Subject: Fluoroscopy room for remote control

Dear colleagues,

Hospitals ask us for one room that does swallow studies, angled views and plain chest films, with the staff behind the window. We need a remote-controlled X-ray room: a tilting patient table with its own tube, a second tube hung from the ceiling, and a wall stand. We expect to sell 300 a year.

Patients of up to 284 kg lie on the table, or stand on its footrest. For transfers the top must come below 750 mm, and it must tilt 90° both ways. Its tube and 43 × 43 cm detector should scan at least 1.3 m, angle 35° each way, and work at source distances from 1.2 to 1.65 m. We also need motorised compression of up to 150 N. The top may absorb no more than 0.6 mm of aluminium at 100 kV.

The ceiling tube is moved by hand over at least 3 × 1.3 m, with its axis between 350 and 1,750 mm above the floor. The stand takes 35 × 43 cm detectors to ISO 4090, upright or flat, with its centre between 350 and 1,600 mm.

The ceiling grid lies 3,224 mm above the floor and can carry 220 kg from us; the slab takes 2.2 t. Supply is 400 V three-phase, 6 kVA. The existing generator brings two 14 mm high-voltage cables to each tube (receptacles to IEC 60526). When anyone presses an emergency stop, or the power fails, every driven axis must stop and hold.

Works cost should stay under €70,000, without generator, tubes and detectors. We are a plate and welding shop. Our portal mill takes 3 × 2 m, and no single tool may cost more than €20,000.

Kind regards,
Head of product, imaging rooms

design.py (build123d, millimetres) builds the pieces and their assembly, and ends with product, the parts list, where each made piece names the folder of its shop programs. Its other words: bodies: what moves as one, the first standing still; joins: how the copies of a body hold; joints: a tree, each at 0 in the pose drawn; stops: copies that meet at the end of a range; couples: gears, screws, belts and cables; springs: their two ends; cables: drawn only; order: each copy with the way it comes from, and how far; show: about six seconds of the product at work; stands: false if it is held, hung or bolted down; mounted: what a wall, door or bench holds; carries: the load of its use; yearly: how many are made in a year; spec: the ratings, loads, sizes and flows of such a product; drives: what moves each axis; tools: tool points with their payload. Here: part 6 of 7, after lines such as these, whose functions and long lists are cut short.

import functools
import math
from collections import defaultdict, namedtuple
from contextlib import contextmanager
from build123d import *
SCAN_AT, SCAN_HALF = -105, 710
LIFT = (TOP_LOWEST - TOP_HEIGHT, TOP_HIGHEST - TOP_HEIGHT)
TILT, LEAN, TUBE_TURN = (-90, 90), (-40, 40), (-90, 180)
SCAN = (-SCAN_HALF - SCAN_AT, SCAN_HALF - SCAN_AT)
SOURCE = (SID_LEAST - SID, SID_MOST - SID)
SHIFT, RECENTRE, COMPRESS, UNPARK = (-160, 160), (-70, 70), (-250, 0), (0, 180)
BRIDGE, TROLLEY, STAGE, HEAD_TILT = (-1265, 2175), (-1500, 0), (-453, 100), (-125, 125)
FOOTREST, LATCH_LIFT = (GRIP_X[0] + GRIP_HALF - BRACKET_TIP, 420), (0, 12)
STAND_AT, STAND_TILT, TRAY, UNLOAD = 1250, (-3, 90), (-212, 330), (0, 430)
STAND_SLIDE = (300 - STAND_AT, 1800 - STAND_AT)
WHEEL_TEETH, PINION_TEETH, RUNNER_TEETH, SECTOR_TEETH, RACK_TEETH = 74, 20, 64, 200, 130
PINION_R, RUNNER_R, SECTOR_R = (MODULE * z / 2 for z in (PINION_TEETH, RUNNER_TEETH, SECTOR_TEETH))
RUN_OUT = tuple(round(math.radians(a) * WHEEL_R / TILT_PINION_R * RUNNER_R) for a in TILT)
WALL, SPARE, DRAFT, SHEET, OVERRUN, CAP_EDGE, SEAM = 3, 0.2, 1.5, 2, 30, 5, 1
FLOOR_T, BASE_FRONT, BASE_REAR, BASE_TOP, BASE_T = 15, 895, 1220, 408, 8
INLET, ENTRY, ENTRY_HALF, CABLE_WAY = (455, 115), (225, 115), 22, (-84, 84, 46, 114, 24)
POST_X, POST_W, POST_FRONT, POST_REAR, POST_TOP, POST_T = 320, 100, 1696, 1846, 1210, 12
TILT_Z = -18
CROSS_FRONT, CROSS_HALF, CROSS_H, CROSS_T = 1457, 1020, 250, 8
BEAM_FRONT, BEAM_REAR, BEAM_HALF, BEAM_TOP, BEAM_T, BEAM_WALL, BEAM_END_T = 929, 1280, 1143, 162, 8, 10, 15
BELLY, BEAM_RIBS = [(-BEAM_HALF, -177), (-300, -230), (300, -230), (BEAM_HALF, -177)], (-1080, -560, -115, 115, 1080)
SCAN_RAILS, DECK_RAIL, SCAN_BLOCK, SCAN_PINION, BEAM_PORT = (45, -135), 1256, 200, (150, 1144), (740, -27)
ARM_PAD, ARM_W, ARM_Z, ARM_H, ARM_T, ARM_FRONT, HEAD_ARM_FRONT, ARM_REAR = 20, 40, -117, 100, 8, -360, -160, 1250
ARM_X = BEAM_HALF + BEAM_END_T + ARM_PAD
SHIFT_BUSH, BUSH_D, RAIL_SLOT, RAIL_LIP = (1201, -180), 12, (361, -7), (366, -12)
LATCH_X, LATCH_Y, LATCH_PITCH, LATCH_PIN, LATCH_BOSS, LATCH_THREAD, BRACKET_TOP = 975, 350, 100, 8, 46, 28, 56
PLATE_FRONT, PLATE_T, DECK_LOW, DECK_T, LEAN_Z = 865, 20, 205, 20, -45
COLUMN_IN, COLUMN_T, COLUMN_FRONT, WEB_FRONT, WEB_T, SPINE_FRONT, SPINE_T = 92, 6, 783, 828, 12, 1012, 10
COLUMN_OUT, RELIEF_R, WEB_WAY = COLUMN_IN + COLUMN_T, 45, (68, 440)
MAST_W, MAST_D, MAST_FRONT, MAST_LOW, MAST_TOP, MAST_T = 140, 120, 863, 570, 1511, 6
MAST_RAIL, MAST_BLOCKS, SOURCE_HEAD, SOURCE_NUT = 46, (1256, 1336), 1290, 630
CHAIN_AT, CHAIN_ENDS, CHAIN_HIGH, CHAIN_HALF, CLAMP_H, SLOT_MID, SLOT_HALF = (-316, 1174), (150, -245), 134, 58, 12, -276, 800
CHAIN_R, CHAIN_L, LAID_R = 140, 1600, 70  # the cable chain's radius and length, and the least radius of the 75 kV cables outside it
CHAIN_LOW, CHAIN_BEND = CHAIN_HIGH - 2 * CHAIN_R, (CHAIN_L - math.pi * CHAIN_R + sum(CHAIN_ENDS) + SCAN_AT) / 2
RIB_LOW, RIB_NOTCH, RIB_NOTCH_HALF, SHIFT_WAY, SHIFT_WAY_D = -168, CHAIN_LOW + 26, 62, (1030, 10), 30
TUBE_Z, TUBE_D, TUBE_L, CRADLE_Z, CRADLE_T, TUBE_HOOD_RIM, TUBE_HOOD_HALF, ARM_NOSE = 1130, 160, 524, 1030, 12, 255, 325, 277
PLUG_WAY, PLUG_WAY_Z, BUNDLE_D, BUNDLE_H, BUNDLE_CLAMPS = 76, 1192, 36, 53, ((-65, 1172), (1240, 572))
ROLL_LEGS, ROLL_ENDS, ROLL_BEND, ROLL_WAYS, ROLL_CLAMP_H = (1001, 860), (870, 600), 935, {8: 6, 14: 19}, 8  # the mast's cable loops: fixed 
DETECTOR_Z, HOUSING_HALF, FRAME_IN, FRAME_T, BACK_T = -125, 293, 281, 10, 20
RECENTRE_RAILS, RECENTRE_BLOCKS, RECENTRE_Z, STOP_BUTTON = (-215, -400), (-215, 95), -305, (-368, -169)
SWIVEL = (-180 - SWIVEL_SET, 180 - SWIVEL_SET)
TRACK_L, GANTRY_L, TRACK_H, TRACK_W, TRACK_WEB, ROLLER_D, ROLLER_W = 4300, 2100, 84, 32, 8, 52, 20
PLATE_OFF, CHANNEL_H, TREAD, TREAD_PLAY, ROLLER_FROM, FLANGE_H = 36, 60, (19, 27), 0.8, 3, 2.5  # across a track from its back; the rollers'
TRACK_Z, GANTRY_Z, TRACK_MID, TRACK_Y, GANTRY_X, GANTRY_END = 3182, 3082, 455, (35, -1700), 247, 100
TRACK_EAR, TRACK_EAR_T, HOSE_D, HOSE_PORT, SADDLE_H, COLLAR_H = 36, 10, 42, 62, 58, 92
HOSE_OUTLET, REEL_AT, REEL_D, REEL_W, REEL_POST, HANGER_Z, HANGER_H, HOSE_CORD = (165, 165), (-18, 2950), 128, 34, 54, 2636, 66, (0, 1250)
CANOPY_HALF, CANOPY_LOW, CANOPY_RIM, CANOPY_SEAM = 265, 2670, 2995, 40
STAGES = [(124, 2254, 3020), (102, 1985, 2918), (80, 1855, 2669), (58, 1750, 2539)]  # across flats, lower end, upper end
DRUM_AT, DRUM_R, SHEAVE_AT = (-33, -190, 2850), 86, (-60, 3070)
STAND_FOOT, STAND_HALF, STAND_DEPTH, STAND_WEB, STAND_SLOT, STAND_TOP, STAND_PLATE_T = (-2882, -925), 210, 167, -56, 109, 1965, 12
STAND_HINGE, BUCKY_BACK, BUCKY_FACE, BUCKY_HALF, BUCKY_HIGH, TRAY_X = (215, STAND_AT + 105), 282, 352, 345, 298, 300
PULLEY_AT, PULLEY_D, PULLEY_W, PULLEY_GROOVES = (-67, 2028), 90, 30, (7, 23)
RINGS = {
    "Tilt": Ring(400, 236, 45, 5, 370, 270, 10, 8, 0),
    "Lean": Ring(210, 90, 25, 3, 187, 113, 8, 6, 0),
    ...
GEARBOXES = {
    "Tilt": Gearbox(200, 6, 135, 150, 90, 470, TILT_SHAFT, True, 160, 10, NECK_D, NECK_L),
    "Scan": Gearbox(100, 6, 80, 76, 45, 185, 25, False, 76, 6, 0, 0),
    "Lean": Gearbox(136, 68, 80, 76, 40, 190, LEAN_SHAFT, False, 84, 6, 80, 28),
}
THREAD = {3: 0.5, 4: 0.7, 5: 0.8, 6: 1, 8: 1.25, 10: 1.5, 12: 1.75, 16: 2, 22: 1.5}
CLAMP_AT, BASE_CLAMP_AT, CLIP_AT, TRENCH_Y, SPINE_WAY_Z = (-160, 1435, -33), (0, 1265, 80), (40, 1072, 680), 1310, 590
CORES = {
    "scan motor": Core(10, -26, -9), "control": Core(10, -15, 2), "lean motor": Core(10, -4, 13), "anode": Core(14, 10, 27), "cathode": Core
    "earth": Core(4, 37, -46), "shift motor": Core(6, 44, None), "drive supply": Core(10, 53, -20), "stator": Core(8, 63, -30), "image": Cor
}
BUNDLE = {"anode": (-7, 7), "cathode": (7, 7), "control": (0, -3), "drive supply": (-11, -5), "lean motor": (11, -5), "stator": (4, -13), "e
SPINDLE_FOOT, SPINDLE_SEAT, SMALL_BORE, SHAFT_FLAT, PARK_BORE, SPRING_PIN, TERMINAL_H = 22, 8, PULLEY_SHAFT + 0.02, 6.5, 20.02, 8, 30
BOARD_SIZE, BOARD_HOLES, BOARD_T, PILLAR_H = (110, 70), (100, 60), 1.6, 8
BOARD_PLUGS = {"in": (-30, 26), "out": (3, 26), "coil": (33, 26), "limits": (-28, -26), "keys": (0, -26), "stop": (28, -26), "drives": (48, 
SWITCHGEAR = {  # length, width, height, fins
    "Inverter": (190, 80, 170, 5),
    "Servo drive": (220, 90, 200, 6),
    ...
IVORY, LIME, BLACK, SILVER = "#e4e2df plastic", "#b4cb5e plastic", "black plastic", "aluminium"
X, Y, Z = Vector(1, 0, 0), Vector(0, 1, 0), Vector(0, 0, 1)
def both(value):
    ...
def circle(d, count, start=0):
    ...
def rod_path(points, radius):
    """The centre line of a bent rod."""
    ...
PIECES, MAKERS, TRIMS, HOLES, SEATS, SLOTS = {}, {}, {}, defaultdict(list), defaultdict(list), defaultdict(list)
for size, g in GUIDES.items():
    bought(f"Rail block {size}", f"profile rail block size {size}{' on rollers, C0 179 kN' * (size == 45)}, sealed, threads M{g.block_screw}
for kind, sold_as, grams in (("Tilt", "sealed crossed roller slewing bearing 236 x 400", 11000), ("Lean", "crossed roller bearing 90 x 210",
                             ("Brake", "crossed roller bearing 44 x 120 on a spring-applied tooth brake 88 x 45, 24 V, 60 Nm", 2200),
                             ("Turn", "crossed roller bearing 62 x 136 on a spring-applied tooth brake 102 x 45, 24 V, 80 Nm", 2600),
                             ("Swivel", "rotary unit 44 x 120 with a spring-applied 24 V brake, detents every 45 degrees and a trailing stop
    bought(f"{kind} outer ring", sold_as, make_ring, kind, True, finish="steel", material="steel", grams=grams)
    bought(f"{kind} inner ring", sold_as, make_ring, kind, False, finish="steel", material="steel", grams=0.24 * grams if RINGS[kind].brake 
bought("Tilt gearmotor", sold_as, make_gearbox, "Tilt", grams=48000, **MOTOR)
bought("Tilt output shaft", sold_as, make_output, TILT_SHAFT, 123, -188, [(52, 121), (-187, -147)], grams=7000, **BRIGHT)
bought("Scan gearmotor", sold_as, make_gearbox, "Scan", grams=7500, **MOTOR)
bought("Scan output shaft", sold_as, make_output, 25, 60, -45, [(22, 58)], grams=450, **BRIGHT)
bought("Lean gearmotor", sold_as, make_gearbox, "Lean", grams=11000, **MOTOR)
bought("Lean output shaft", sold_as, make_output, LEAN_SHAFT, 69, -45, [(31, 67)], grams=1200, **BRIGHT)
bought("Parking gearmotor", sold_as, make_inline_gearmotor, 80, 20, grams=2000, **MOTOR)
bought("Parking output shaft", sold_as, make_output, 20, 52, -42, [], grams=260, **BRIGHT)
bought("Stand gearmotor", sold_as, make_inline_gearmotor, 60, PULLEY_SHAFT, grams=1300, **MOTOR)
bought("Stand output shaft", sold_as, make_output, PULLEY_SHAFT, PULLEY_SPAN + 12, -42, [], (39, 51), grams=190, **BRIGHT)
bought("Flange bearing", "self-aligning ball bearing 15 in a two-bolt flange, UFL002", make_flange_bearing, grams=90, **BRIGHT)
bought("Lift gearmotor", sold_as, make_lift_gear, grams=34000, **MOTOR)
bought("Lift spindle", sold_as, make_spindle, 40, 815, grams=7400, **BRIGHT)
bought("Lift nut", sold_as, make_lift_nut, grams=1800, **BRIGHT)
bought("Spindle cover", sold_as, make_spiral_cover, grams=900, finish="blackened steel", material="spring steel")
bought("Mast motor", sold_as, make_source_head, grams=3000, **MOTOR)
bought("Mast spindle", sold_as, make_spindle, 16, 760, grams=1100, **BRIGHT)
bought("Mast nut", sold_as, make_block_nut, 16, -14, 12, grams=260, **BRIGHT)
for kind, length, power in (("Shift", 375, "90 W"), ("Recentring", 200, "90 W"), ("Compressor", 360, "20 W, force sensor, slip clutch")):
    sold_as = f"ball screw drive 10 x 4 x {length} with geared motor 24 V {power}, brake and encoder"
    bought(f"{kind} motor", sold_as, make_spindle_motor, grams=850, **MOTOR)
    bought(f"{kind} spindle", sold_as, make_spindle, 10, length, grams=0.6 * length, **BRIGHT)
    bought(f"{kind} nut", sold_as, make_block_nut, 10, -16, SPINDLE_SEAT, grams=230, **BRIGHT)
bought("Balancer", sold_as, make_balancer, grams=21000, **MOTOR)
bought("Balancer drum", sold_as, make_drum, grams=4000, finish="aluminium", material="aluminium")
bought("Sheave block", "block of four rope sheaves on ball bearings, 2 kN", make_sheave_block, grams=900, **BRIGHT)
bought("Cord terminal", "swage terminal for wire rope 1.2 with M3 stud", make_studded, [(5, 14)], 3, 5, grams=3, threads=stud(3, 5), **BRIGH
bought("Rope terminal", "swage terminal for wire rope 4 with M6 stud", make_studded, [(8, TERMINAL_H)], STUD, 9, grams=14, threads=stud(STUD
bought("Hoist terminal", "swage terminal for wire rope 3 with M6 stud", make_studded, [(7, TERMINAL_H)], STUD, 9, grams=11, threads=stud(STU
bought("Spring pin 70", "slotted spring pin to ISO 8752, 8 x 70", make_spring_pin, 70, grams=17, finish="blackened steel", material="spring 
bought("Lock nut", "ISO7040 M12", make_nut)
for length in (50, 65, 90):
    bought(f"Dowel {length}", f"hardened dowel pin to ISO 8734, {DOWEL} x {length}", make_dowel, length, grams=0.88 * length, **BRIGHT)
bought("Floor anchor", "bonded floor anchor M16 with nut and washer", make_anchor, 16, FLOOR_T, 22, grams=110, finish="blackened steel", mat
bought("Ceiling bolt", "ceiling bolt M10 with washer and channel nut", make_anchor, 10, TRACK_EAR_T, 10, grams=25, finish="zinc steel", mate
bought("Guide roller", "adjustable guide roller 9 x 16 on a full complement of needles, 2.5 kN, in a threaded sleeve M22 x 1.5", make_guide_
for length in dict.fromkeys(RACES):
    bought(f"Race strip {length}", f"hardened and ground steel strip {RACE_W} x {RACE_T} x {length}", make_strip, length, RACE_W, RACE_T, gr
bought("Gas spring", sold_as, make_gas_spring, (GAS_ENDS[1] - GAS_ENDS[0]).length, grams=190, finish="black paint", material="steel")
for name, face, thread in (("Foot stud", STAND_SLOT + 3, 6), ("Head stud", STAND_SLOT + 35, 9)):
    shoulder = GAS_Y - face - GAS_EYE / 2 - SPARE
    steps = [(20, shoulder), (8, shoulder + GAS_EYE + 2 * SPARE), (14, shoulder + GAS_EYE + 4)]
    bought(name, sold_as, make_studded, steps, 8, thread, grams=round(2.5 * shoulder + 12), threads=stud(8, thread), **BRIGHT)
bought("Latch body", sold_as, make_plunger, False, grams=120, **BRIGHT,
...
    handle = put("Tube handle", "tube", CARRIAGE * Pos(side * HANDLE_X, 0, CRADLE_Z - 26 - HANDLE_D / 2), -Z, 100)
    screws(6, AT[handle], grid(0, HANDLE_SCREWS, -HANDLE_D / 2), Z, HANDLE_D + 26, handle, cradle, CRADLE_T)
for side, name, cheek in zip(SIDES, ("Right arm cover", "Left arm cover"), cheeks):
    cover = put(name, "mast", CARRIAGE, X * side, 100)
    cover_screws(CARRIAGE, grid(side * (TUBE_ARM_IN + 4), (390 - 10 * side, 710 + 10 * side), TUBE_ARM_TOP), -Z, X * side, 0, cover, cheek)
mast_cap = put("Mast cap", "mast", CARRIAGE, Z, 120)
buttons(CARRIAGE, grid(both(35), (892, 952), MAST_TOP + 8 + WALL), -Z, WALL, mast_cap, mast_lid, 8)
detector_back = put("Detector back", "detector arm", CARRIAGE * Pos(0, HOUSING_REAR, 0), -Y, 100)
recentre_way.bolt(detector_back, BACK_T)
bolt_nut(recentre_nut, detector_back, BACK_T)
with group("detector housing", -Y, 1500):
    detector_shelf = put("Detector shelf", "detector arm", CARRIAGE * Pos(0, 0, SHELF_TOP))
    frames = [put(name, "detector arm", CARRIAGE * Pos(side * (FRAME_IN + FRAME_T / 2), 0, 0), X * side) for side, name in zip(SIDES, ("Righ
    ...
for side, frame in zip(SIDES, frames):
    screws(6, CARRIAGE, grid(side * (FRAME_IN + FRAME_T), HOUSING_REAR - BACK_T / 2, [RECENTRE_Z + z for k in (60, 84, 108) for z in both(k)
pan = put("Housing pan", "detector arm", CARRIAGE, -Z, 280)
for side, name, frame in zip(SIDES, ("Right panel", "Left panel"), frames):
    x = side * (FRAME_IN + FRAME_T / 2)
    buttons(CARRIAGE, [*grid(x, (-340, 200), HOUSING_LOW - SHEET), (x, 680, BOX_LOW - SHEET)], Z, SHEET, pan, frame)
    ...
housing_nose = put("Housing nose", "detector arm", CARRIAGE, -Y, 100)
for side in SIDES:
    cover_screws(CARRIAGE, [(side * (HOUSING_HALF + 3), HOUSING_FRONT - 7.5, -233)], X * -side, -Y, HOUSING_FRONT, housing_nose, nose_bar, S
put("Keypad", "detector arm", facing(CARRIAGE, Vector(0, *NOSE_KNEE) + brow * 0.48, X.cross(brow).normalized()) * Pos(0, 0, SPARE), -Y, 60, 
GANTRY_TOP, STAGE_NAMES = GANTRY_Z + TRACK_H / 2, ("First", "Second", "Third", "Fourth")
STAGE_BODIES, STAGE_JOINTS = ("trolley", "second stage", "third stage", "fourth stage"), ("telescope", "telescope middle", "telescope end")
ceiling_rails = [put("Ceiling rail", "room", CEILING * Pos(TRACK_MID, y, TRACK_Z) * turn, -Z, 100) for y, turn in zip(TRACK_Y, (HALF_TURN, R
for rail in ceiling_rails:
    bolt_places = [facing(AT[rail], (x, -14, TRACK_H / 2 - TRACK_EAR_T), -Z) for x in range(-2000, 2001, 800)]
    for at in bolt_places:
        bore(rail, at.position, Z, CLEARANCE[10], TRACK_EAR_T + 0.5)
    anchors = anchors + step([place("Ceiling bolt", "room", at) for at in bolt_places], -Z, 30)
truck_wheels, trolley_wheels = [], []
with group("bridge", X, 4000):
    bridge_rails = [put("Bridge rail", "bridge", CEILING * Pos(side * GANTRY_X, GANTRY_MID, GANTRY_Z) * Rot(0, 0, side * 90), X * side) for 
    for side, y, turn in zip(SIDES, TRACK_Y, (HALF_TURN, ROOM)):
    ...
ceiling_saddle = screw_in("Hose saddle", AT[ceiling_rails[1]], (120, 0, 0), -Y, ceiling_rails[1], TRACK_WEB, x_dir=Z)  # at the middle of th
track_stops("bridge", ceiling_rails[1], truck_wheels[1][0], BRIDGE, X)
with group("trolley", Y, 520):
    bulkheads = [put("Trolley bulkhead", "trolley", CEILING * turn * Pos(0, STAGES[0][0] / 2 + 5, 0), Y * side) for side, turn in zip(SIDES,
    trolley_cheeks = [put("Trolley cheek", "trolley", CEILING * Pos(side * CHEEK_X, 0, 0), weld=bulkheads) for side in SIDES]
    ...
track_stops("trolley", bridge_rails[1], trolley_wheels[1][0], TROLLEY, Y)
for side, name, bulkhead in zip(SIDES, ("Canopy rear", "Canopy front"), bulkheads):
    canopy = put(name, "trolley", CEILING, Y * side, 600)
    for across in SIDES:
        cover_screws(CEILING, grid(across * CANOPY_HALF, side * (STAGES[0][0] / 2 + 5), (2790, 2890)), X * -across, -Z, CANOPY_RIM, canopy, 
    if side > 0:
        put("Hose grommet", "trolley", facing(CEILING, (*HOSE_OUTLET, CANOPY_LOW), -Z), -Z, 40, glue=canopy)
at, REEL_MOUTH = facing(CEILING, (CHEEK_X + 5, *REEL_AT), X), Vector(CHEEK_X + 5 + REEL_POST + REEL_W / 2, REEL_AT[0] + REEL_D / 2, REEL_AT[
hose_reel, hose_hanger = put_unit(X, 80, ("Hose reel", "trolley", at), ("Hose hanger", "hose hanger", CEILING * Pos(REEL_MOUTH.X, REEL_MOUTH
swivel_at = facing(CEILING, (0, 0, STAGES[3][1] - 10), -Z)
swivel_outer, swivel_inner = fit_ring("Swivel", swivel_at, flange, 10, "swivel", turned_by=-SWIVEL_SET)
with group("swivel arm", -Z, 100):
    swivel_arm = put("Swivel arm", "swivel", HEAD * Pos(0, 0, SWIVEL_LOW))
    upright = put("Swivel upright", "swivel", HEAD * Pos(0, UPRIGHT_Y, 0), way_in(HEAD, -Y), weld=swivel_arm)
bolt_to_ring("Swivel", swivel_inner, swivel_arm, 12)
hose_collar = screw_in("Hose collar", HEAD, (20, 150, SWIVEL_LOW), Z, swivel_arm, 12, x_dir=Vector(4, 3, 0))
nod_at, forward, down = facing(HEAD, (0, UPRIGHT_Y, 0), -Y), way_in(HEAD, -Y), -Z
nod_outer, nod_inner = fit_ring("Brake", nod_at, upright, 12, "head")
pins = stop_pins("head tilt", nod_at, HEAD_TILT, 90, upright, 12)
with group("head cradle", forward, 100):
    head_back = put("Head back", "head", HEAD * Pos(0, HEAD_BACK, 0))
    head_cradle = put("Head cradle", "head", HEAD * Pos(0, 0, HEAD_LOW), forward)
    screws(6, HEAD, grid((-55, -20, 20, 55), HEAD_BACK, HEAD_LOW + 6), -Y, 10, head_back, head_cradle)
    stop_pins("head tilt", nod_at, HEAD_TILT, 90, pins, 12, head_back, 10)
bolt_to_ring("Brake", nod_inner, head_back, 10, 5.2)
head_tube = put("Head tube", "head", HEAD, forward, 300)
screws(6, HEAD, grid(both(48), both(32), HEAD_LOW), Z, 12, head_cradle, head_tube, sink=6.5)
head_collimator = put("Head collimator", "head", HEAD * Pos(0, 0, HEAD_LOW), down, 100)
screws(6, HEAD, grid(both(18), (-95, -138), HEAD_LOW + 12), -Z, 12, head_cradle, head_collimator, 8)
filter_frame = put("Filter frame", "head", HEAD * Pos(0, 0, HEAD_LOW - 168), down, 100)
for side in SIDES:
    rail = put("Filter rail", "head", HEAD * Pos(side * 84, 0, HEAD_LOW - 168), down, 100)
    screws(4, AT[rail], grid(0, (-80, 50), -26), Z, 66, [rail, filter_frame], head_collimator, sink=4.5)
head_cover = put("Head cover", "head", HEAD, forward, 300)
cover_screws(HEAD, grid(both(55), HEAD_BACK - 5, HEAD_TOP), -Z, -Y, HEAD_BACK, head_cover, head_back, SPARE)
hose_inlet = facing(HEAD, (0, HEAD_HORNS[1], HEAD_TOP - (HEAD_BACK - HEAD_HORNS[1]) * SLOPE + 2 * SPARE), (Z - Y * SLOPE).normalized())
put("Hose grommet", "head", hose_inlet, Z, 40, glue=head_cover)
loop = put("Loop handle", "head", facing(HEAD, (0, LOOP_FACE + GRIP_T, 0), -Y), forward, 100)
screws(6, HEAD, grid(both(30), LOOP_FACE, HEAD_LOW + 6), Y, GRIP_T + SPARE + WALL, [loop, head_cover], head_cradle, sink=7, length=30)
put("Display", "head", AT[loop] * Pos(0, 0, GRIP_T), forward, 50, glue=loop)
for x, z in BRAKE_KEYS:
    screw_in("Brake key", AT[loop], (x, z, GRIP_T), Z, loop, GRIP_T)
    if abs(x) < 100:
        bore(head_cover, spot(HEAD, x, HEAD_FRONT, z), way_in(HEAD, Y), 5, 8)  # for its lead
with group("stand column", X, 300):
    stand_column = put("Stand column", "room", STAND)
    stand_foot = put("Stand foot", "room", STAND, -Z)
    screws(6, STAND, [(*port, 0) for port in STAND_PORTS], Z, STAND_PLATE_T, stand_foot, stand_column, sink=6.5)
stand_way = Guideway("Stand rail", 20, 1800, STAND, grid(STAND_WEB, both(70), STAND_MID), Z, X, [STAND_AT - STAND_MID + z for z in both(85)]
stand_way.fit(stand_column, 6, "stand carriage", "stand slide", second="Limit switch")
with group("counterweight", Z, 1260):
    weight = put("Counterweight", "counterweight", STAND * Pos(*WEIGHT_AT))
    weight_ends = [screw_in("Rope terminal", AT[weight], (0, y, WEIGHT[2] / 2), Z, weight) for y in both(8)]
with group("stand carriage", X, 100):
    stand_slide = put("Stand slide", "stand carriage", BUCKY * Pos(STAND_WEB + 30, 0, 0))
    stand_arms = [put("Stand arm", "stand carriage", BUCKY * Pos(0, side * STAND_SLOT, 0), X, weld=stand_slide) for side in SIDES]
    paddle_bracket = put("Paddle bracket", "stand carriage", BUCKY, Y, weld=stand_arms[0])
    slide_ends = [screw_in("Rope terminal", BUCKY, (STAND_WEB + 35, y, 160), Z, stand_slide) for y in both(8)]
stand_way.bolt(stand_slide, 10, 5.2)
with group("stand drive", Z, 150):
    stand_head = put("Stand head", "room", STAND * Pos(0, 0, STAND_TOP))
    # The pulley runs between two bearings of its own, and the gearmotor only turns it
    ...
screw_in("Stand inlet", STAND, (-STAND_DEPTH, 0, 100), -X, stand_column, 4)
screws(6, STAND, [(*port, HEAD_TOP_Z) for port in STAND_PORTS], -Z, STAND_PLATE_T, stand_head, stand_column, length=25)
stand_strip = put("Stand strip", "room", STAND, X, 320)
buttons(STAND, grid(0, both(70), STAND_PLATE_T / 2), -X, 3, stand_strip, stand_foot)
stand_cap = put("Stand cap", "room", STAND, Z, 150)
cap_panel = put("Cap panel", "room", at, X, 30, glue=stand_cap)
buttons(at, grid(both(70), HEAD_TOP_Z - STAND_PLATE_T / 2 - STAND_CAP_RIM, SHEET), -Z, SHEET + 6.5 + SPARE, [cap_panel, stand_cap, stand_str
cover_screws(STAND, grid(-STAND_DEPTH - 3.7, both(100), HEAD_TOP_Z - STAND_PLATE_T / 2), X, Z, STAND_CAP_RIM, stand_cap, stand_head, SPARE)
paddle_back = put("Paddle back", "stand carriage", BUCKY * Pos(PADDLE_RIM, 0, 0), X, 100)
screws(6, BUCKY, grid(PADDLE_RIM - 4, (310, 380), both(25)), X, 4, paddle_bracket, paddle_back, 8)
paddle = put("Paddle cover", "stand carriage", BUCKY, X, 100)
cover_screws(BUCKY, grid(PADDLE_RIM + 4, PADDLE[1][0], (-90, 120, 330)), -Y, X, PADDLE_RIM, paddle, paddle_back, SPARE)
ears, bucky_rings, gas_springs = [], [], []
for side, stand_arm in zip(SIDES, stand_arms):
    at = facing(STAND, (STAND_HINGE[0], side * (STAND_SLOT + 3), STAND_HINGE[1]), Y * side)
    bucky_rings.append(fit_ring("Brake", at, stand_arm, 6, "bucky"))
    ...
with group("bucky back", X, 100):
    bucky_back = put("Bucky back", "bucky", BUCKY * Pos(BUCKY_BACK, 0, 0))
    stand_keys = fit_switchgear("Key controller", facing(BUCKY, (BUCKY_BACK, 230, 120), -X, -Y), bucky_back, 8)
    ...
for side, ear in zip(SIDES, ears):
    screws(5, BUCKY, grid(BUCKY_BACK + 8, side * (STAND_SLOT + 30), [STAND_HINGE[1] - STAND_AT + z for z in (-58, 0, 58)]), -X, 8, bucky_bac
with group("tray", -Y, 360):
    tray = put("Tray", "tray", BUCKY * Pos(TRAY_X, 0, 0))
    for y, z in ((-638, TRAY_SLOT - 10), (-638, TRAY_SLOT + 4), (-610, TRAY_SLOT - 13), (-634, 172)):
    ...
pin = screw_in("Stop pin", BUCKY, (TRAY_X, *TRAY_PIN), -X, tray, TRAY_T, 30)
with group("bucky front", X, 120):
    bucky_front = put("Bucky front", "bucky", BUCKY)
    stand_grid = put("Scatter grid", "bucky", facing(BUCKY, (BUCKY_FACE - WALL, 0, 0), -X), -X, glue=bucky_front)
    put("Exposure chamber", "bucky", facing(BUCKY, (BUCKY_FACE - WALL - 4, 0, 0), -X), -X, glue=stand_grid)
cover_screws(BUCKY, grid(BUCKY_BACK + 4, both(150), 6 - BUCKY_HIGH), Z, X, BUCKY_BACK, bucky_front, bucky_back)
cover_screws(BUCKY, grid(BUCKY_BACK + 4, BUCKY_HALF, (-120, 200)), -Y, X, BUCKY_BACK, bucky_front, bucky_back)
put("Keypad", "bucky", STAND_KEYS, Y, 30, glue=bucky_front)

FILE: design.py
for name, piece in PIECES.items():
    if "bought" in piece and (threads := [hole for hole in HOLES[name] if hole.tap]):
        piece["threads"] = [{"male": False, "d": h.d, "pitch": THREAD[h.d], "from": rounded(h.at), "to": rounded(h.at + h.way * (h.depth - 0.5 * (not h.blind)))} for h in threads]


# ---------------------------------------------------------------- joints, drives and cables
def joint(name, kind, on, moves, at, axis, travel=None, **words):
    return {"name": name, "type": kind, "on": on, "moves": moves, "at": rounded(at), "axis": rounded(axis), **({"range": list(travel)} if travel else {}), **words}


def rotor(copy, on):
    """The hinge of a shaft or spindle, about its own z."""
    return joint(BODY[copy], "hinge", on, BODY[copy], AT[copy].position, way_in(AT[copy], Z))


def screw_couple(spindle, nut, drive, lead):
    return {"follows": BODY[spindle], "drive": drive, "ratio": 360 / lead, "between": [spindle, nut], "unit": True}


def drive(name, by, rated, peak, speed):
    return {"joint": name, "by": list(by), "rated": rated, "peak": peak, "speed": speed, "brake": True}


def cable(d, finish, *stations):
    """stations: (body, frame, point, point, ...); at each point the cable leans toward its longer leg, unless the point is an Axis, which gives its heading."""
    given = [(body, frame, point) for body, frame, *many in stations for point in many]
    points = [(body, spot(frame, *(point.position if isinstance(point, Axis) else point))) for body, frame, point in given]
    legs = [Vector(), *(b[1] - a[1] for a, b in zip(points, points[1:])), Vector()]
    ways = [before * math.sqrt(before.length) + after * math.sqrt(after.length) for before, after in zip(legs, legs[1:])]
    ways = [way_in(frame, point.direction) if isinstance(point, Axis) else way for (_, frame, point), way in zip(given, ways)]
    return {"d": d, "finish": finish, "through": [[body, rounded(p), rounded(way.normalized())] for (body, p), way in zip(points, ways)]}


JOINTS = [
    joint("lift", "slide", "room", "saddle", spot(ROOM, 0, POST_FRONT, LIFT_MID), Z, LIFT),
    joint("run-out", "slide", "saddle", "tilt carriage", spot(TABLE, 0, CROSS_FRONT, TILT_Z), X, RUN_OUT),
    # The controller lifts the table as it tilts, and raises the tube before the compressor swings out.
    joint("tilt", "hinge", "tilt carriage", "beam", AT[tilt_outer].position, Y, TILT, after={"lift": LIFT[1]}),
    joint("top shift", "slide", "beam", "top", spot(TABLE, ARM_X, 0, ARM_Z), Y, SHIFT),
    *(joint(name, "slide", "footrest", name, AT[pin].position, Z, LATCH_LIFT, holds_by="hand") for name, pin in zip(LATCHES, latch_pins)),
    joint("footrest", "slide", "top", "footrest", spot(TABLE, LATCH_X, 0, 0), X, FOOTREST, after=dict.fromkeys(LATCHES, LATCH_LIFT[1]), comes_out=True, holds_by=[latch_pins[0], edge_rails[0]]),
    joint("scan", "slide", "beam", "scan carriage", spot(CARRIAGE, 0, BEAM_FRONT, LEAN_Z), X, SCAN),
    joint("recentring", "slide", "scan carriage", "detector arm", spot(CARRIAGE, 0, PLATE_FRONT, RECENTRE_Z), X, RECENTRE),
    joint("lean", "hinge", "scan carriage", "column", AT[lean_outer].position, Y, LEAN),
    joint("source distance", "slide", "column", "mast", spot(CARRIAGE, 0, MAST_REAR, MAST_BLOCKS[0]), Z, SOURCE),
    joint("tube turn", "hinge", "mast", "tube", turn_at.position, -Y, TUBE_TURN, holds_by=[turn_outer, turn_inner]),
    joint("compressor", "slide", "column", "compressor", spot(CARRIAGE, -35, WEB_FRONT, 800), Z, COMPRESS),
    joint("compressor parking", "hinge", "compressor", "compressor arm", park_flange.position, -PARK.z_dir, UNPARK, after={"source distance": 450}),
    joint("bridge", "slide", "room", "bridge", spot(CEILING, 0, TRACK_Y[0], TRACK_Z), X, BRIDGE, holds_by=[truck_wheels[0][1], ceiling_rails[0]]),
    joint("trolley", "slide", "bridge", "trolley", spot(CEILING, 0, 0, GANTRY_Z), Y, TROLLEY, holds_by=[trolley_wheels[0][1], bridge_rails[0]]),
    # Each stage hangs on its own step of the drum, so the three move together: the tube goes from 300 to 1960 above the floor.
    *(joint(name, "slide", STAGE_BODIES[k], STAGE_BODIES[k + 1], spot(CEILING, 0, 0, STAGES[k][1]), Z, STAGE) for k, name in enumerate(STAGE_JOINTS)),
    # As the tube comes down, the hose draws the reel's cord out and its loop unrolls.
    joint("hose cord", "cord", "trolley", "hose hanger", spot(CEILING, *REEL_MOUTH), -Z, HOSE_CORD, after={"telescope": STAGE[0]}, holds_by="load"),
    joint("head swivel", "hinge", STAGE_BODIES[3], "swivel", swivel_at.position, Z, SWIVEL, holds_by=[swivel_outer, swivel_inner]),
    joint("head tilt", "hinge", "swivel", "head", nod_at.position, forward, HEAD_TILT, holds_by=[nod_outer, nod_inner]),
    joint("stand slide", "slide", "room", "stand carriage", spot(BUCKY, STAND_WEB, 0, 0), Z, STAND_SLIDE),
    joint("counterweight", "slide", "room", "counterweight", AT[weight].position, -Z, STAND_SLIDE),
    joint("stand tilt", "hinge", "stand carriage", "bucky", spot(STAND, STAND_HINGE[0], 0, STAND_HINGE[1]), -Y, STAND_TILT, holds_by=list(bucky_rings[0])),
    joint("tray", "slide", "bucky", "tray", spot(BUCKY, TRAY_X, -200, 0), Y, TRAY, holds_by=[tray_pad, tray]),
    joint("unload", "slide", "tray", "portable detector", AT[cassette].position, Z, UNLOAD, after={"tray": TRAY[0]}, comes_out=True, holds_by=[lip_felt, cassette]),
    rotor(lift_spindle, "room"), rotor(tilt_shaft, "tilt carriage"), rotor(shift_spindle, "top"), rotor(scan_shaft, "scan carriage"),
    rotor(recentre_spindle, "scan carriage"), rotor(lean_shaft, "column"), rotor(mast_spindle, "column"), rotor(press_spindle, "column"),
    rotor(drum, "trolley"), rotor(stand_shaft, "room"),
]
COUPLES = [
    screw_couple(lift_spindle, lift_nut, "lift", -10),
    {"follows": "tilt shaft", "drive": "tilt", "ratio": WHEEL_TEETH / PINION_TEETH, "between": [tilt_pinion, wheel]},
    {"follows": "run-out", "drive": "tilt shaft", "ratio": math.radians(RUNNER_R), "between": [run_rack, runner]},
    screw_couple(shift_spindle, shift_nut, "top shift", 4),
    {"follows": "scan shaft", "drive": "scan", "ratio": math.degrees(1 / PINION_R), "between": [scan_pinion, scan_rack]},
    screw_couple(recentre_spindle, recentre_nut, "recentring", -4),
    {"follows": "lean shaft", "drive": "lean", "ratio": -SECTOR_TEETH / PINION_TEETH, "between": [lean_pinion, sector]},
    screw_couple(mast_spindle, mast_nut, "source distance", 5),
    screw_couple(press_spindle, press_nut, "compressor", -4),
    {"follows": "balancer drum", "drive": "telescope", "ratio": -math.degrees(3 / DRUM_R), "cable": True},
    *({"follows": STAGE_JOINTS[k], "drive": "balancer drum", "ratio": -math.radians(DRUM_R / 3), "cable": True} for k in (1, 2)),
    {"follows": "stand pulley", "drive": "stand slide", "ratio": math.degrees(2 / PULLEY_D), "cable": True},
    {"follows": "counterweight", "drive": "stand slide", "ratio": 1, "cable": True},
]
DRIVES = [
    drive("lift", (lift_motor, lift_spindle), 25000, 40000, 25),
    drive("tilt", (tilt_motor, tilt_shaft), 7000, 11000, 6.5),
    drive("top shift", (shift_motor, shift_spindle), 1100, 2200, 50),
    drive("scan", (scan_motor, scan_shaft), 3900, 8000, 200),
    drive("recentring", (recentre_motor, recentre_spindle), 1100, 2200, 50),
    drive("lean", (lean_motor, lean_shaft), 2900, 5400, 11.2),
    drive("source distance", (mast_motor, mast_spindle), 2400, 4500, 41),
    drive("compressor", (press_motor, press_spindle), 300, 450, 25),  # the force sensor stops it at the set 30 to 150 N on the patient
    drive("compressor parking", (park_motor, park_shaft), 90, 170, 30),
    drive("telescope", (balancer, drum), 2500, 3400, 33),  # spring and motor, at one stage: a third of the force and three times the speed at the tube
    drive("stand slide", (stand_motor, stand_shaft), 200, 250, 150),
]
HOSE, LEAD, EARTH, ROPE = "#dddbd8 plastic", "black rubber", "#7fae2b plastic", "steel"


def terminal(copy, across=0, rise=40):
    """The station at a unit's terminals, with the lead leaving them."""
    length, _, height, _ = SWITCHGEAR[copy.rpartition("-")[0]]
    return (BODY[copy], AT[copy], *grid(across, -0.35 * length, (height + 14, height + 14 + rise)))


def plug(copy, which, rise=30):
    return (BODY[copy], AT[copy], *grid(*BOARD_PLUGS[which], (BOARD_T + 8, BOARD_T + 8 + rise)))


def into(station):
    return (*station[:2], *station[:1:-1])


def beside(offset, *route):
    """One cable of a loom. route: (body, frame, the way in which its cables lie side by side, point, point, ...)."""
    return [(body, frame * Pos(spread * offset), *points) for body, frame, spread, *points in route]


def laid(*corners, radius=LAID_R):
    """The points of a cable that goes round each of these corners in an arc."""
    return [Axis(bend @ (k / 4), bend % (k / 4)) for bend in rod_path(corners, radius).edges().filter_by(GeomType.CIRCLE) for k in range(5)]


def bundled(core, *route):
    """One cable of the round bundle that spans the lean. route: (body, frame, point, point, ...) along the bundle's middle."""
    points, (across, over), up, stations = [(body, spot(frame, *point)) for body, frame, *many in route for point in many], BUNDLE[core], Z, []
    for k, (body, point) in enumerate(points):
        way = ((point - points[max(k - 1, 0)][1]).normalized() if k else Vector()) + ((points[k + 1][1] - point).normalized() if k + 1 < len(points) else Vector())
        up = (up - way.normalized() * up.dot(way.normalized())).normalized()
        stations.append((body, ROOM, point + way.normalized().cross(up) * across + up * over))
    return stations


def link(copy, which, pitch):
    """A wire link in a board's plug."""
    x, y = BOARD_PLUGS[which]
    return cable(1.5, LEAD, (BODY[copy], AT[copy], *((x + u, y, BOARD_T + v) for u, v in ((-pitch, 8), (-pitch, 16), (0, 22), (pitch, 16), (pitch, 8)))))


def switch(copy):
    return (BODY[copy], AT[copy], (0, 0, 10), (0, 0, 16))


# From the base's rear window in a hanging loop to the tilt carriage, through the tilt bearing, and in a cable chain to the scan carriage.
TO_TILT = [("room", ROOM, X, (0, 1160, 110), *grid(0, [BASE_CLAMP_AT[1] + y for y in (-49, -12, 12, 36)], BASE_CLAMP_AT[2])),
           ("room", ROOM, Y, (-120, 1365, 95), (-356, 1345, 155), (-780, 1345, 170), (-950, 1345, 400)), ("tilt carriage", TABLE, Y, (-760, 1345, -140), (-480, 1350, -50))]
TO_BEAM = [("tilt carriage", TABLE, Z, (-330, 1420, CLAMP_AT[2]), *grid([CLAMP_AT[0] + x for x in (-80, -25, 25, 70)], *CLAMP_AT[1:]), (-15, 1378, CLAMP_AT[2])), ("beam", TABLE, Z, (0, 1275, CLAMP_AT[2]))]
# Every cable in the chain is a chain type, rated for continuous flexing at 10 diameters or less; the 75 kV cables are the high-flex X-ray type, for flexing at R70
CHAIN_ARC = [Axis((CHAIN_BEND + u, CHAIN_AT[1], CHAIN_LOW + CHAIN_R + v), (-v, 0, u)) for u, v in circle(2 * CHAIN_R, 16, -90)[:8]]
IN_CHAIN = [("beam", TABLE, Y, (CHAIN_ENDS[0] + 20, CHAIN_AT[1], CHAIN_LOW), *CHAIN_ARC),
            ("scan carriage", CARRIAGE, Y, Axis((CHAIN_BEND - SCAN_AT, CHAIN_AT[1], CHAIN_HIGH), -X), (CHAIN_ENDS[1] + 20, CHAIN_AT[1], CHAIN_HIGH))]
TO_SCAN = [("beam", TABLE, Y, (CHAIN_ENDS[0] - 8, CHAIN_AT[1], CHAIN_LOW)), *IN_CHAIN, ("scan carriage", CARRIAGE, Y, *grid([CHAIN_ENDS[1] - x for x in (8, 16)], CHAIN_AT[1], CHAIN_HIGH), (*CHAIN_AT, 195), (*CHAIN_AT, 235))]
# Along the deck to a clamp; from there the bundle swings freely through the sector's window and up the column's tail, to a clamp over the lean drive. 645 hang between the two.
BUNDLE_Z, BUNDLE_X, (DECK_CLAMP_X, DECK_CLAMP_Y), (COLUMN_CLAMP_Y, COLUMN_CLAMP_Z) = DECK_TOP + BUNDLE_H, BUNDLE_H - COLUMN_IN, *BUNDLE_CLAMPS
TO_COLUMN = [("scan carriage", CARRIAGE, *((DECK_CLAMP_X + x, DECK_CLAMP_Y + y, BUNDLE_Z) for x, y in ((-42, -34), (-13, -13), (13, 13))), (2, 1233, 271), (50, 1278, 268), (87, 1328, 289), (97, 1367, 340)),
             ("column", CARRIAGE, (78, 1381, 402), (48, 1380, 460), (13, 1365, 513), (-20, 1325, 552), (-36, 1280, 569), *grid(BUNDLE_X, [COLUMN_CLAMP_Y - y for y in both(12)], COLUMN_CLAMP_Z))]
TO_DETECTOR = [("scan carriage", CARRIAGE, X, (135, 1000, 280), (132, 965, 245), (130, 958, 212), (128, 930, 195), (126, 897, 160), (125, 894, 45), (125, 894, -135), (140, 897, -262), (150, 875, RECENTRE_Z))]
INTO_HOUSING = [("detector arm", CARRIAGE, X, (198, 829, RECENTRE_Z), (205, 785, -280))]


def down_to_chain(core):
    """From the tilt bearing down to the rib's notch; on the way the loom turns from upright to flat."""
    _, loom, chain = CORES[core]
    y, z = CHAIN_AT[1] + chain, CLAMP_AT[2] + loom
    return ("beam", TABLE, *laid((*TO_BEAM[0][-1][:2], z), (0.8 * chain, y, z), *grid((CHAIN_ENDS[0] - 65, CHAIN_ENDS[0]), y, CHAIN_LOW)))


def to_carriage(core, finish, start, *rest):
    """A cable from the base to the scan carriage, in its place in the loom and in the chain."""
    d, loom, chain = CORES[core]
    return cable(d, finish, *start, *beside(loom, *TO_TILT, TO_BEAM[0]), down_to_chain(core), *beside(chain, *TO_SCAN), *rest)


def off_chain(core):
    """The bend from the deck's cable way into the bundle."""
    return ("scan carriage", CARRIAGE, (-270, CHAIN_AT[1] - 4 + 0.55 * CORES[core].chain, BUNDLE_Z + BUNDLE[core][1]), (-160, 1132 - BUNDLE[core][0], BUNDLE_Z + BUNDLE[core][1]))


def to_tube(d, start, side, x, shift=0):
    """A rolling loop beside the mast, clamped at both ends; then under the mast's foot and up inside it, along the arm and through the tube's bearing."""
    inset, gap_x = max(ROLL_WAYS.values()) - ROLL_WAYS[d], side * (MAST_W / 2 + ROLL_CLAMP_H)
    fixed, moving, r = (side * (COLUMN_IN - ROLL_CLAMP_H), ROLL_LEGS[0] - inset), (gap_x, ROLL_LEGS[1] + inset), LAID_R * d / CORES["anode"].d
    low, top = MAST_LOW - r - 8 * (1 + side), ROLL_BEND + LAID_R - inset
    loop = laid((*fixed, ROLL_ENDS[0]), (*fixed, top), (*moving, top), (*moving, ROLL_ENDS[1]), radius=LAID_R - inset)
    inside = laid((*moving, ROLL_ENDS[1]), (*moving, low), (gap_x - side * 1.9 * r, 915, low), (x, 940 + shift, PLUG_WAY_Z + shift), (x, MAST_FRONT, PLUG_WAY_Z + shift), radius=r)
    return [("column", CARRIAGE, *laid(start, (*fixed, start[2]), (*fixed, ROLL_ENDS[0]), radius=r), loop[0]),
            ("mast", CARRIAGE, *loop[2::2], loop[-1], *inside, (x, 620, 1180 + shift), (x, 340, TUBE_Z + shift)),
            ("tube", CARRIAGE, Axis((x, TUBE_HOOD_RIM - 12, TUBE_Z + shift), -Y))]


def high_voltage(core, side, turn_y):
    """In one length from the generator: up from the floor's trench, through the split entry, and on to the tube's receptacle."""
    (d, loom, chain), x, low = CORES[core], ENTRY[0] - side * ENTRY_HALF, BASE_CLAMP_AT[2]
    through_base = laid(*grid(x, TRENCH_Y, (0, ENTRY[1])), (x, turn_y, ENTRY[1]), (loom, turn_y, low), (loom, 1365 + loom, low), (-120, 1365 + loom, 95))
    into_bearing = laid(*((*point, CLAMP_AT[2] + loom) for point in (CLAMP_AT[:2], (-30, CLAMP_AT[1]), TO_BEAM[0][-1][:2])))
    bundle, y, z, turn_x = bundled(core, *TO_COLUMN), CHAIN_AT[1] + chain, BUNDLE_Z + BUNDLE[core][1], CHAIN_ENDS[1] - 9 - LAID_R
    clamped, end = bundle[1][2] - CARRIAGE.position, bundle[-1][2] - CARRIAGE.position
    onto_deck = laid(*grid((CHAIN_ENDS[1], turn_x), y, CHAIN_HIGH), (turn_x, y, z), clamped - (X + Y) * 36, clamped)
    across = end - Y * 40
    return cable(d, HOSE, ("room", ROOM, (x, TRENCH_Y, 0), *through_base), *beside(loom, *TO_TILT[1:], TO_BEAM[0][:-2]), ("tilt carriage", TABLE, *into_bearing), down_to_chain(core), *beside(chain, *TO_SCAN[:-1]),
                 ("scan carriage", CARRIAGE, *onto_deck), *bundle[2:-1], ("column", CARRIAGE, *laid(end, across, (-side * (COLUMN_IN - ROLL_CLAMP_H), ROLL_LEGS[0], end.Z))), *to_tube(d, tuple(across), -side, side * 8),
                 ("tube", CARRIAGE, *laid((side * 8, TUBE_HOOD_RIM, TUBE_Z), *grid((side * 8, side * 0.31 * TUBE_L), 160, TUBE_Z), (side * 0.31 * TUBE_L, 0, TUBE_Z)), (side * 0.31 * TUBE_L, TUBE_D / 2 + 2, TUBE_Z)))


def from_inlet(x, lift):
    return [("room", AT[inlet], (x, 0, -30), (x, 0, -55)), ("room", ROOM, (370, 1135, 170 + lift), (215, 1120, 195 + lift), (110, 1110, 160 + lift))]


def to_resistor(unit, resistor, high):
    """Two cores from the chopper, two for the thermal switch, and earth."""
    start, end = (spot(frame, *foot) for _, frame, foot, _ in (terminal(unit, -10), terminal(resistor)))
    return cable(7, LEAD, ("room", ROOM, start, *laid(start, (start.X, start.Y, high), (end.X, end.Y, high), end, radius=25), end))


def key_lead(x, z, core):
    """One of the two cores from a brake key to the display: through the cover's front, or through a vent in its side."""
    side = math.copysign(1, x)
    way_inside = [(x, -186, z), (x, -176, z), (x - 4 * side, -166, z + 8)] if abs(x) < 100 else [(x, -184, z), (side * 112, -166, z), (side * 108, -155, -68), (side * 94, -155, -68)]
    return cable(1.4, LEAD, ("head", HEAD * Pos(0, 0, core), (x, LOOP_FACE + 8, z), *way_inside, (side * 70, -160, -40), (side * 12, -160, 42), (side * 3, -178, 47), (side * 3, LOOP_FACE, 47)))


def earth(copy, rise=30):
    return (BODY[copy], AT[copy], (0, 0, 18), (0, 0, 18 + rise))


def head_lead(d, x, *points):
    """One of the cables that leave the hose's end inside the head's cover."""
    return cable(d, HOSE if d > 6 else LEAD, ("head", hose_inlet, (*x, -10)), ("head", HEAD, *points))


def stage_rope(rope, end):
    """From its step of the drum, over its sheave and down inside the telescope to its own terminal."""
    (k, d, x, r), (y, z) = rope, SHEAVE_AT
    over, step_x = [(x, y + u, z + v) for u, v in circle(2 * r, 16)[8::-1]], {1: 20, 2: 6}.get(k, x)
    return cable(d, ROPE, ("balancer drum", CEILING, (step_x, DRUM_AT[1] + DRUM_R * k / 3, DRUM_AT[2])), ("trolley", CEILING, (x, y - r - 2, z - r / 2), *over, (x, y + r, z - r / 2), (x, y + r, z - 45)),
                 (BODY[end], AT[end], (0, 0, TERMINAL_H if k == 3 else 14)))


def stand_rope(first, last):
    (x, z), r, y = PULLEY_AT, PULLEY_D / 2, AT[first].position.Y - STAND_FOOT[1]
    over = [(x + u, y, z + v) for u, v in circle(PULLEY_D, 12)[:7]]
    return cable(4, ROPE, (BODY[first], AT[first], (0, 0, TERMINAL_H)), ("room", STAND, (x + r, y, z - 25), *over[:3]), ("stand pulley", STAND, over[3]),
                 ("room", STAND, *over[4:], (x - r, y, STAND_TOP)), (BODY[last], AT[last], (0, 0, TERMINAL_H)))


# Rails. 400 V three-phase, 6 kVA, 9 A (4 x 2.5 mm2): from the inlet to the control supply, and through the contactor to both inverters, the servo drive and the power supply.
#   24 V control, 8 A, live while the mains is (1.5 mm2, with the CAN pair and the stop loop in one sheath): control supply, base board, scan board, column board.
#     It feeds the contactor's coil, the flat detector (2 A) and the collimator (3 A), and no motor.
#   24 V drives, 40 A, behind the contactor: power supply to the shift driver (10 A, 1.5 mm2), and from terminal to terminal of the other three drivers (32 A, 2 x 6 mm2; 15 A rated, 30 A peak).
#   Earth, 6 mm2: inlet, then the studs on floor plate, tilt plate, beam, scan deck and column. Each 400 V motor has an earth core, each tube its cables' screens.
#   +-75 kV: unbroken cables from the generator's cabinet to the tubes' receptacles: through the base's split entry, and inside the ceiling hose.
#   Anode stator, and the image cable (optical link and exposure chamber): from the inlet to the table tube and the flat detector; the ceiling tube's stator cable is in its hose.
#   Ceiling unit and stand take 24 V, 10 A, CAN and the stop loop from the cabinet, through the hose and at the stand's inlet.
# Each motor has one hybrid cable for power, brake, encoder and cam switches.
#   Lift and tilt: their inverters (2.6 and 3.5 A). Scan and lean: the servo drive (6 A each).
#     Each of these three units has a braking resistor, which takes what a sinking load feeds back.
#   Top shift: the driver in the base. Recentring: the driver on the scan deck. Mast, compressor and parking: the two drivers in the column.
#   Tracking motor and trolley brake: the trolley's driver. Bridge brake: the bridge's hose saddle. Stand motor: the driver under its cap.
# Commands: each board's "drives" plug takes CAN and both stop channels (safe torque off) to the inverters, servo drive and drivers near it; the base board's goes on to the inlet.
# Limit switches: lift to the base board, recentring to the scan board, stand to its driver. Safety mat: base board.
#   Each keypad's matrix is read by a key controller on CAN: the table's from the scan board, the stand's through its hose. The brake keys go to the display.
# The stop loop has two channels, and every button lies in series in both. It is fed from the base board, and runs out through the inlet to the cabinet and the desk's button,
#   back to the base board, and across each board's "stop" plug: a link on the base and column boards, the housing's two buttons on the scan board.
#   The column board's end plug turns it round, and the return pair holds the contactor and the torque of every drive in the room, the ceiling unit's and the stand's too.
#   Any one button, or a broken wire, drops them all, and all brakes close.
# The swivel brakes are freed from the collimator (table), the display (ceiling head) and the key controller (stand).
CABLES = [
    # Base
    cable(12, LEAD, ("room", AT[inlet], (30, 0, -30), (30, 0, -70)), ("room", ROOM, (440, 1080, 200)), into(terminal(contactor, 12, 60))),
    cable(8, LEAD, ("room", AT[inlet], (16, -10, -30), (16, -10, -60)), ("room", ROOM, (470, 1075, 185)), into(terminal(control_supply, 15, 35))),
    *(cable(10, LEAD, terminal(contactor, -12 + 6 * k, 70 + 22 * k), into(terminal(unit, 25, 25 + 18 * k))) for k, unit in enumerate((supply, servo_drive, tilt_inverter, lift_inverter))),
    cable(7, LEAD, terminal(control_supply, -15), ("room", ROOM, (300, 965, 215), (80, 975, 190)), into(plug(base_board, "in", 90))),
    cable(6, LEAD, terminal(supply, -10), into(terminal(shift_driver, 18, 120))),
    cable(5, LEAD, plug(base_board, "coil", 60), ("room", ROOM, (110, 945, 150), (290, 945, 170)), into(terminal(contactor, -18, 25))),
    cable(5, LEAD, plug(base_board, "drives", 50), into(terminal(shift_driver, -18, 30))),
    cable(5, LEAD, terminal(shift_driver, 6, 40), ("room", ROOM, (135, 1100, 60), (175, 1165, 45), (390, 1160, 70)), ("room", AT[inlet], (-32, 10, -60), (-32, 10, -30))),
    cable(5, LEAD, ("room", AT[inlet], (-32, -10, -30), (-32, -10, -70)), ("room", ROOM, (350, 1130, 225), (130, 1085, 210), (-5, 1040, 150)), ("room", AT[base_board], *grid(BOARD_PLUGS["in"][0] + 10, BOARD_PLUGS["in"][1], (60, BOARD_T + 8)))),
    link(base_board, "stop", 6), link(column_board, "stop", 6), link(column_board, "out", 7),
    cable(5, LEAD, terminal(shift_driver, -12, 90), ("room", ROOM, (-30, 1000, 260)), into(terminal(servo_drive, 12, 25))),
    *(cable(5, LEAD, terminal(before, -32, 30), into(terminal(unit, 8, 50))) for before, unit in ((servo_drive, tilt_inverter), (tilt_inverter, lift_inverter))),
    cable(4, LEAD, ("room", ROOM, *grid(*MAT_LEAD, (BASE_TOP + SHEET, BASE_TOP - 30)), (380, 935, 300), (70, 930, 160)), into(plug(base_board, "keys", 50))),
    cable(12, LEAD, terminal(lift_inverter, -20), ("room", ROOM, (-320, 1110, 270), (-120, 1190, 190), (-62, 1200, 110), (-62, 1225, 68), (-75, 1300, 40), (-165, 1560, 36), (-165, 1625, 48), (-165, 1644, 140), (-165, 1662, 285))),
    cable(4, LEAD, plug(base_board, "limits"), ("room", ROOM, (-45, 1100, 60), (-52, 1216, 56), (-66, 1250, 30), (10 - POST_X, 1577, 30)), into(switch(lift_way.switches[0]))),
    cable(4, LEAD, switch(lift_way.switches[1]), ("room", Pos(-POST_X, 0, 0), (-45, 1641, 1190), (-78, 1662, 1165), (-78, 1682, 1080), (-72, 1684, 345), (-46, 1684, 300), (-46, 1676, 60), (-30, 1640, 45)), into(switch(lift_way.switches[0]))),
    # Earth
    cable(4, EARTH, ("room", AT[inlet], (12, 10, -30), (12, 10, -60)), into(earth(base_earth, 50))),
    cable(4, EARTH, earth(base_earth), ("room", ROOM, (440, 1160, 45), (130, 1185, 60), (60, 1150, 85)), *beside(CORES["earth"].loom, *TO_TILT), ("tilt carriage", TABLE, (-330, 1415, -130), (-225, 1455, -180)), into(earth(tilt_earth, 20))),
    cable(4, EARTH, earth(tilt_earth, 15), ("tilt carriage", TABLE, (-250, 1445, -165), (-370, 1420, -120), (-400, 1415, -30)), *beside(CORES["earth"].loom, *TO_BEAM), ("beam", TABLE, (-60, 1180, 0), (-170, 1160, 0), (-620, 1160, -20)), into(earth(beam_earth, 40))),
    cable(4, EARTH, earth(beam_earth, 50), ("beam", TABLE, (-620, 1145, -30), (-170, 1130, -25), (-85, 1128, -30), (-15, 1128, -85), (50, 1128, -136), (110, 1128, CHAIN_LOW)), *beside(CORES["earth"].chain, *TO_SCAN), ("scan carriage", CARRIAGE, (-322, 1125, 280), (-320, 1080, 285)), into(earth(deck_earth, 20))),
    cable(4, EARTH, earth(deck_earth, 30), ("scan carriage", CARRIAGE, (-275, 1110, 300), (-170, 1130, 270)), *bundled("earth", *TO_COLUMN), ("column", CARRIAGE, (-35, 1130, 600)), into(earth(column_earth, 25))),
    # Table
    cable(12, LEAD, terminal(tilt_inverter, -20), ("room", ROOM, (-220, 1100, 260), (-150, 1150, 260), (-50, 1125, 200)), *beside(-38, *TO_TILT), ("tilt carriage", TABLE, (-330, 1325, -220), (-160, 1345, -415), (110, 1345, -425), (200, 1372, -395), (210, 1415, -390))),
    cable(CORES["shift motor"].d, LEAD, terminal(shift_driver, -6), *beside(CORES["shift motor"].loom, *TO_TILT, *TO_BEAM),
          ("beam", TABLE, (-30, 1200, 10), (-40, 1125, 10), (0, 1055, 10), *grid(BEAM_RIBS[-2:], *SHIFT_WAY), (1150, 1055, 10), (1180, 1125, 5), (1182, 1225, -25), (1194, 1268, -80), (1198, 1250, ARM_Z), (1198, 1200, ARM_Z), (1201, -60, ARM_Z), (1201, -150, -124), *grid(*SHIFT_BUSH, (-152, -165)),
           (1202, -176, -176), (1204, -158, -182), (1204, -80, -181), (1204, -62, -199)),  # a loop that rolls in the blister as the top shifts
          ("top", TABLE, (1204, -80, -217), (1204, -200, -217), (1204, -290, -214), (1202, -318, -202), (1186, -330, -195))),
    to_carriage("scan motor", LEAD, [terminal(servo_drive, -20), ("room", ROOM, (-110, 1090, 290))], ("scan carriage", CARRIAGE, (-290, 1130, 272), (-220, 1099, 265), (SCAN_PINION[0] - GEARBOXES["Scan"].reach, 1099, 265))),
    to_carriage("control", LEAD, [plug(base_board, "out")], ("scan carriage", CARRIAGE, (-300, 1150, 305), (-200, 1045, 330), (60, 1045, 325)), into(plug(scan_board, "in"))),
    to_carriage("drive supply", LEAD, [terminal(supply, -30), ("room", ROOM, (110, 1060, 200))], ("scan carriage", CARRIAGE, (-290, 1135, 300), (-180, 1120, 335), (190, 1110, 340)), into(terminal(recentre_driver, -18, 35))),

    to_carriage("lean motor", LEAD, [terminal(servo_drive, 0), ("room", ROOM, (-90, 1090, 300))], off_chain("lean motor"), *bundled("lean motor", *TO_COLUMN), ("column", CARRIAGE, *laid(*grid(BUNDLE_X, (COLUMN_CLAMP_Y, 1160), COLUMN_CLAMP_Z), *grid(40, (1160, 1280), 560), radius=35), (40, 1280, 560))),
    to_carriage("stator", HOSE, from_inlet(-6, 14), off_chain("stator"), *bundled("stator", *TO_COLUMN), *to_tube(CORES["stator"].d, (BUNDLE_X, COLUMN_CLAMP_Y, SPINE_WAY_Z), -1, 0, -12), ("tube", CARRIAGE, (-30, 160, TUBE_Z - 10), (-80, 110, TUBE_Z), (-80, TUBE_D / 2, TUBE_Z))),
    to_carriage("image", LEAD, from_inlet(-20, 0), ("scan carriage", CARRIAGE, (-300, 1105, 295), (-200, 1020, 315), (80, 1015, 310)), *beside(21, *TO_DETECTOR), *beside(-12, *INTO_HOUSING), ("detector arm", CARRIAGE, (205, 770, -195), (180, 715, -135), (140, 300, -145), (140, 240, -145))),
    high_voltage("anode", -1, 1131),
    high_voltage("cathode", 1, 1146),
    # The two side bands of the cable chain (R140, 1600 long), without their links
    *(cable(12, BLACK, *beside(offset, *IN_CHAIN)) for offset in both(CHAIN_HALF + 4)),
    # Scan carriage and detector arm
    cable(5, LEAD, plug(scan_board, "drives", 45), into(terminal(recentre_driver, -6, 25))),
    cable(6, LEAD, terminal(recentre_driver, 6, 25), ("scan carriage", CARRIAGE, (225, 1020, 310)), *beside(-16, *TO_DETECTOR), ("scan carriage", CARRIAGE, (128, 852, -322), (100, 852, -345), (-130, 852, -350), (-170, 846, -340), (-172, 843, -324))),
    cable(4, LEAD, plug(scan_board, "limits", 20), *beside(-9, *TO_DETECTOR), ("scan carriage", CARRIAGE, (175, 850, -345), (225, 848, -362)), ("scan carriage", AT[recentre_way.switches[1]], (22, 8, 3), (5, 0, 5))),
    cable(4, LEAD, ("scan carriage", AT[recentre_way.switches[0]], (0, 5, 5), (-2, 30, 0)), ("scan carriage", CARRIAGE, (-290, 856, -365), (170, 856, -365)), ("scan carriage", AT[recentre_way.switches[1]], (2, 30, 0), (0, 5, 5))),
    cable(8, LEAD, plug(scan_board, "coil", 45), *beside(-1, *TO_DETECTOR, *INTO_HOUSING), ("detector arm", CARRIAGE, (190, 780, -190), (170, 720, -140), (100, 300, -145), (100, 240, -145))),
    cable(4, LEAD, ("detector arm", CARRIAGE, (60, 240, DETECTOR_Z + 4), (60, 256, DETECTOR_Z + 2), (60, 268, -138), (60, 256, -153), (60, 240, -155))),
    cable(5, LEAD, plug(scan_board, "keys", 25), *beside(7, *TO_DETECTOR, *INTO_HOUSING), ("detector arm", CARRIAGE, (222, 520, -215), (222, -150, -205)), into(terminal(table_keys, 8, 18))),
    cable(3, LEAD, terminal(table_keys, -8, 18), ("detector arm", CARRIAGE, (200, -330, -190), (120, -400, -130), (60, -450, -78))),  # the keypad's flat tail, 8 lines
    cable(5, LEAD, plug(scan_board, "stop", 25), *beside(14, *TO_DETECTOR, *INTO_HOUSING), ("detector arm", CARRIAGE, (238, 520, -230), (232, -270, -232), (215, -345, -190), (256, *STOP_BUTTON))),
    cable(5, LEAD, ("detector arm", CARRIAGE, *grid((256, 220, -220, -256), STOP_BUTTON[0] - 5, STOP_BUTTON[1]))),
    # Column
    cable(10, LEAD, plug(scan_board, "out", 50), ("scan carriage", CARRIAGE, (90, 1070, 355), (-170, 1085, 350), (-206, 1105, 314), (-170, 1125, 278)), *bundled("control", *TO_COLUMN),
          ("column", CARRIAGE, (-45, 1130, 610), (-35, 1080, 700)), into(plug(column_board, "in", 25))),
    cable(10, LEAD, terminal(recentre_driver, 18, 35), ("scan carriage", CARRIAGE, (200, 1150, 345), (-170, 1150, 350), (-207, 1145, 313), (-170, 1140, 276)), *bundled("drive supply", *TO_COLUMN),
          ("column", CARRIAGE, (-40, 1165, 585), (15, 1085, 700), (10, 1088, 820)), into(terminal(press_driver, -18, 24))),
    cable(10, LEAD, terminal(press_driver, 18, 28), into(terminal(mast_driver, -18, 28))),
    cable(5, LEAD, plug(column_board, "drives", 25), ("column", CARRIAGE, (35, 1078, 835)), into(terminal(press_driver, 8, 18))),
    cable(5, LEAD, terminal(press_driver, 8, 18), into(terminal(mast_driver, 0, 18))),
    cable(8, LEAD, terminal(mast_driver, 15, 18), ("column", CARRIAGE, (-10, 1075, 1055), (0, 1062, 1080), (0, 1062, SOURCE_HEAD - 185))),
    cable(6, LEAD, terminal(press_driver, 0, 24), ("column", CARRIAGE, (60, 1080, 850), (72, 1060, 600), (81, 1015, 528), (84, 925, 512), (84, 885, 455), (70, 834, WEB_WAY[1] - 4), (68, 810, 405), (70, 808, 340), (74, 806, 308), (61, 806, 300))),
    cable(5, LEAD, terminal(press_driver, -7, 24), ("column", CARRIAGE, (66, 1072, 840), (80, 1050, 600), (81, 1015, 519), (84, 922, 520), (84, 880, 462), (72, 834, WEB_WAY[1] + 4), (76, 815, 485), (76, 818, 950)),
          ("compressor", CARRIAGE, (82, 800, 975), (87, 785, 935), (82, 775, 915), (64, 773, 909), (60, 759, 906), (40, 738, 880), (10, 712, 845), (35, 620, 852), (52, 580, 858))),
    cable(8, HOSE, plug(column_board, "coil", 25), ("column", CARRIAGE, *grid(*CLIP_AT[:2], [CLIP_AT[2] + z for z in (45, 14, -14)]), *laid(CLIP_AT, (*CLIP_AT[:2], SPINE_WAY_Z), (COLUMN_IN, ROLL_LEGS[0] - 30, SPINE_WAY_Z), radius=40)),
          *to_tube(8, (*CLIP_AT[:2], SPINE_WAY_Z), 1, 0, 12), ("tube", CARRIAGE, (40, 205, 1100), (60, 216, CRADLE_Z), (60, 245, 975), (60, 215, 912), (60, 165, 905))),
    cable(4, HOSE, ("tube", CARRIAGE, (48, 165, 915), (48, 205, 925), (50, 228, 975), (52, 212, CRADLE_Z), (25, 215, 1095), (0, 245, 1107), (0, 262, TUBE_Z - RINGS["Turn"].inner / 2))),
    # Ceiling unit
    # The hose has 2130 between ceiling and bridge, where the travel needs 1750, and 2450 from the canopy to the head's collar, where the telescope needs 2250.
    cable(HOSE_D, HOSE, ("room", AT[ceiling_saddle], *grid((TRACK_H / 2, -20, -70), 0, SADDLE_H)), ("room", CEILING, (590, -1758, 2800), (595, -1756, 2470), (560, -1750, 2345), (460, -1745, 2295)),
          ("bridge", CEILING, (360, -1738, 2345), (330, -1725, 2470), (385, -1660, 2800), (415, -1600, 3040), (345, -1600, 3165)), ("bridge", AT[bridge_saddle], *grid((70, 20, -20, -50), 0, SADDLE_H)),
          ("bridge", CEILING, (0, -1540, 3170), (60, -1380, 2960), (120, -1200, 2940)),
          ("trolley", CEILING, (125, -800, 3060), (135, -300, 3040), (142, 50, 3045)), ("trolley", AT[trolley_saddle], *grid((70, 20, -20), 0, SADDLE_H)),
          ("trolley", CEILING, *grid(*HOSE_OUTLET, (CANOPY_LOW + 10, CANOPY_LOW - 30)), (85, 222, 2535), (-5, 290, 2435), (-5, 302, 2305), (85, 250, 2210), (215, 178, 2170)),
          ("hose hanger", CEILING, (325, 142, 2210), (358, 146, 2325), (335, 160, 2470), (272, 148, 2595)), ("hose hanger", AT[hose_hanger], *grid(both(16)[::-1], 0, 0)),
          ("hose hanger", CEILING, (345, -16, 2595), (412, -48, 2485), (445, -52, 2330)), ("swivel", CEILING, (425, -5, 2160), (340, 58, 2020), (258, 128, 1935)),
          ("swivel", AT[hose_collar], (76, 4, COLLAR_H + 30), *grid((32, 12, -12, -32), 0, COLLAR_H)), ("swivel", HEAD, (-90, 120, 160)),
          ("head", HEAD, (-165, 65, 195), (-150, -35, 232), (-55, -100, 205)), ("head", hose_inlet, *grid(0, 0, (30, -10)))),
    cable(2, "white plastic", ("trolley", CEILING, REEL_MOUTH), ("hose hanger", AT[hose_hanger], (0, 0, HANGER_H))),
    cable(6, LEAD, ("room", AT[ceiling_saddle], (-20, 0, 15), (-40, 0, 15), (-62, 0, 24), (-70, 0, SADDLE_H - HOSE_D / 2))),
    cable(4, LEAD, ("bridge", AT[bridge_saddle], (20, 15, 15), (60, 25, 15)), ("bridge", CEILING, (230, -1480, GANTRY_TOP + 6), (230, -1400, GANTRY_TOP + 4), (230, -160, GANTRY_TOP + 6), (120, -70, 3170), (0, TRACK_Y[0] - PLATE_OFF - 40, TRACK_Z), (0, TRACK_Y[0] - PLATE_OFF - 8, TRACK_Z))),
    cable(6, LEAD, ("trolley", AT[trolley_saddle], (0, -33, 18), (0, -80, 38)), into(terminal(trolley_driver, 15, 25))),
    cable(6, LEAD, terminal(trolley_driver, -15, 25), ("trolley", CEILING, (-150, 110, 2980), (-170, 0, 3005), (-180, -110, 2990), (-195, -210, 2930), (-198, -220, 2885))),
    cable(4, LEAD, terminal(trolley_driver, 5, 30), ("trolley", CEILING, (80, 115, 2990), (100, 0, 3075), (160, -160, GANTRY_Z), (CHEEK_X - 5, -170, GANTRY_Z))),
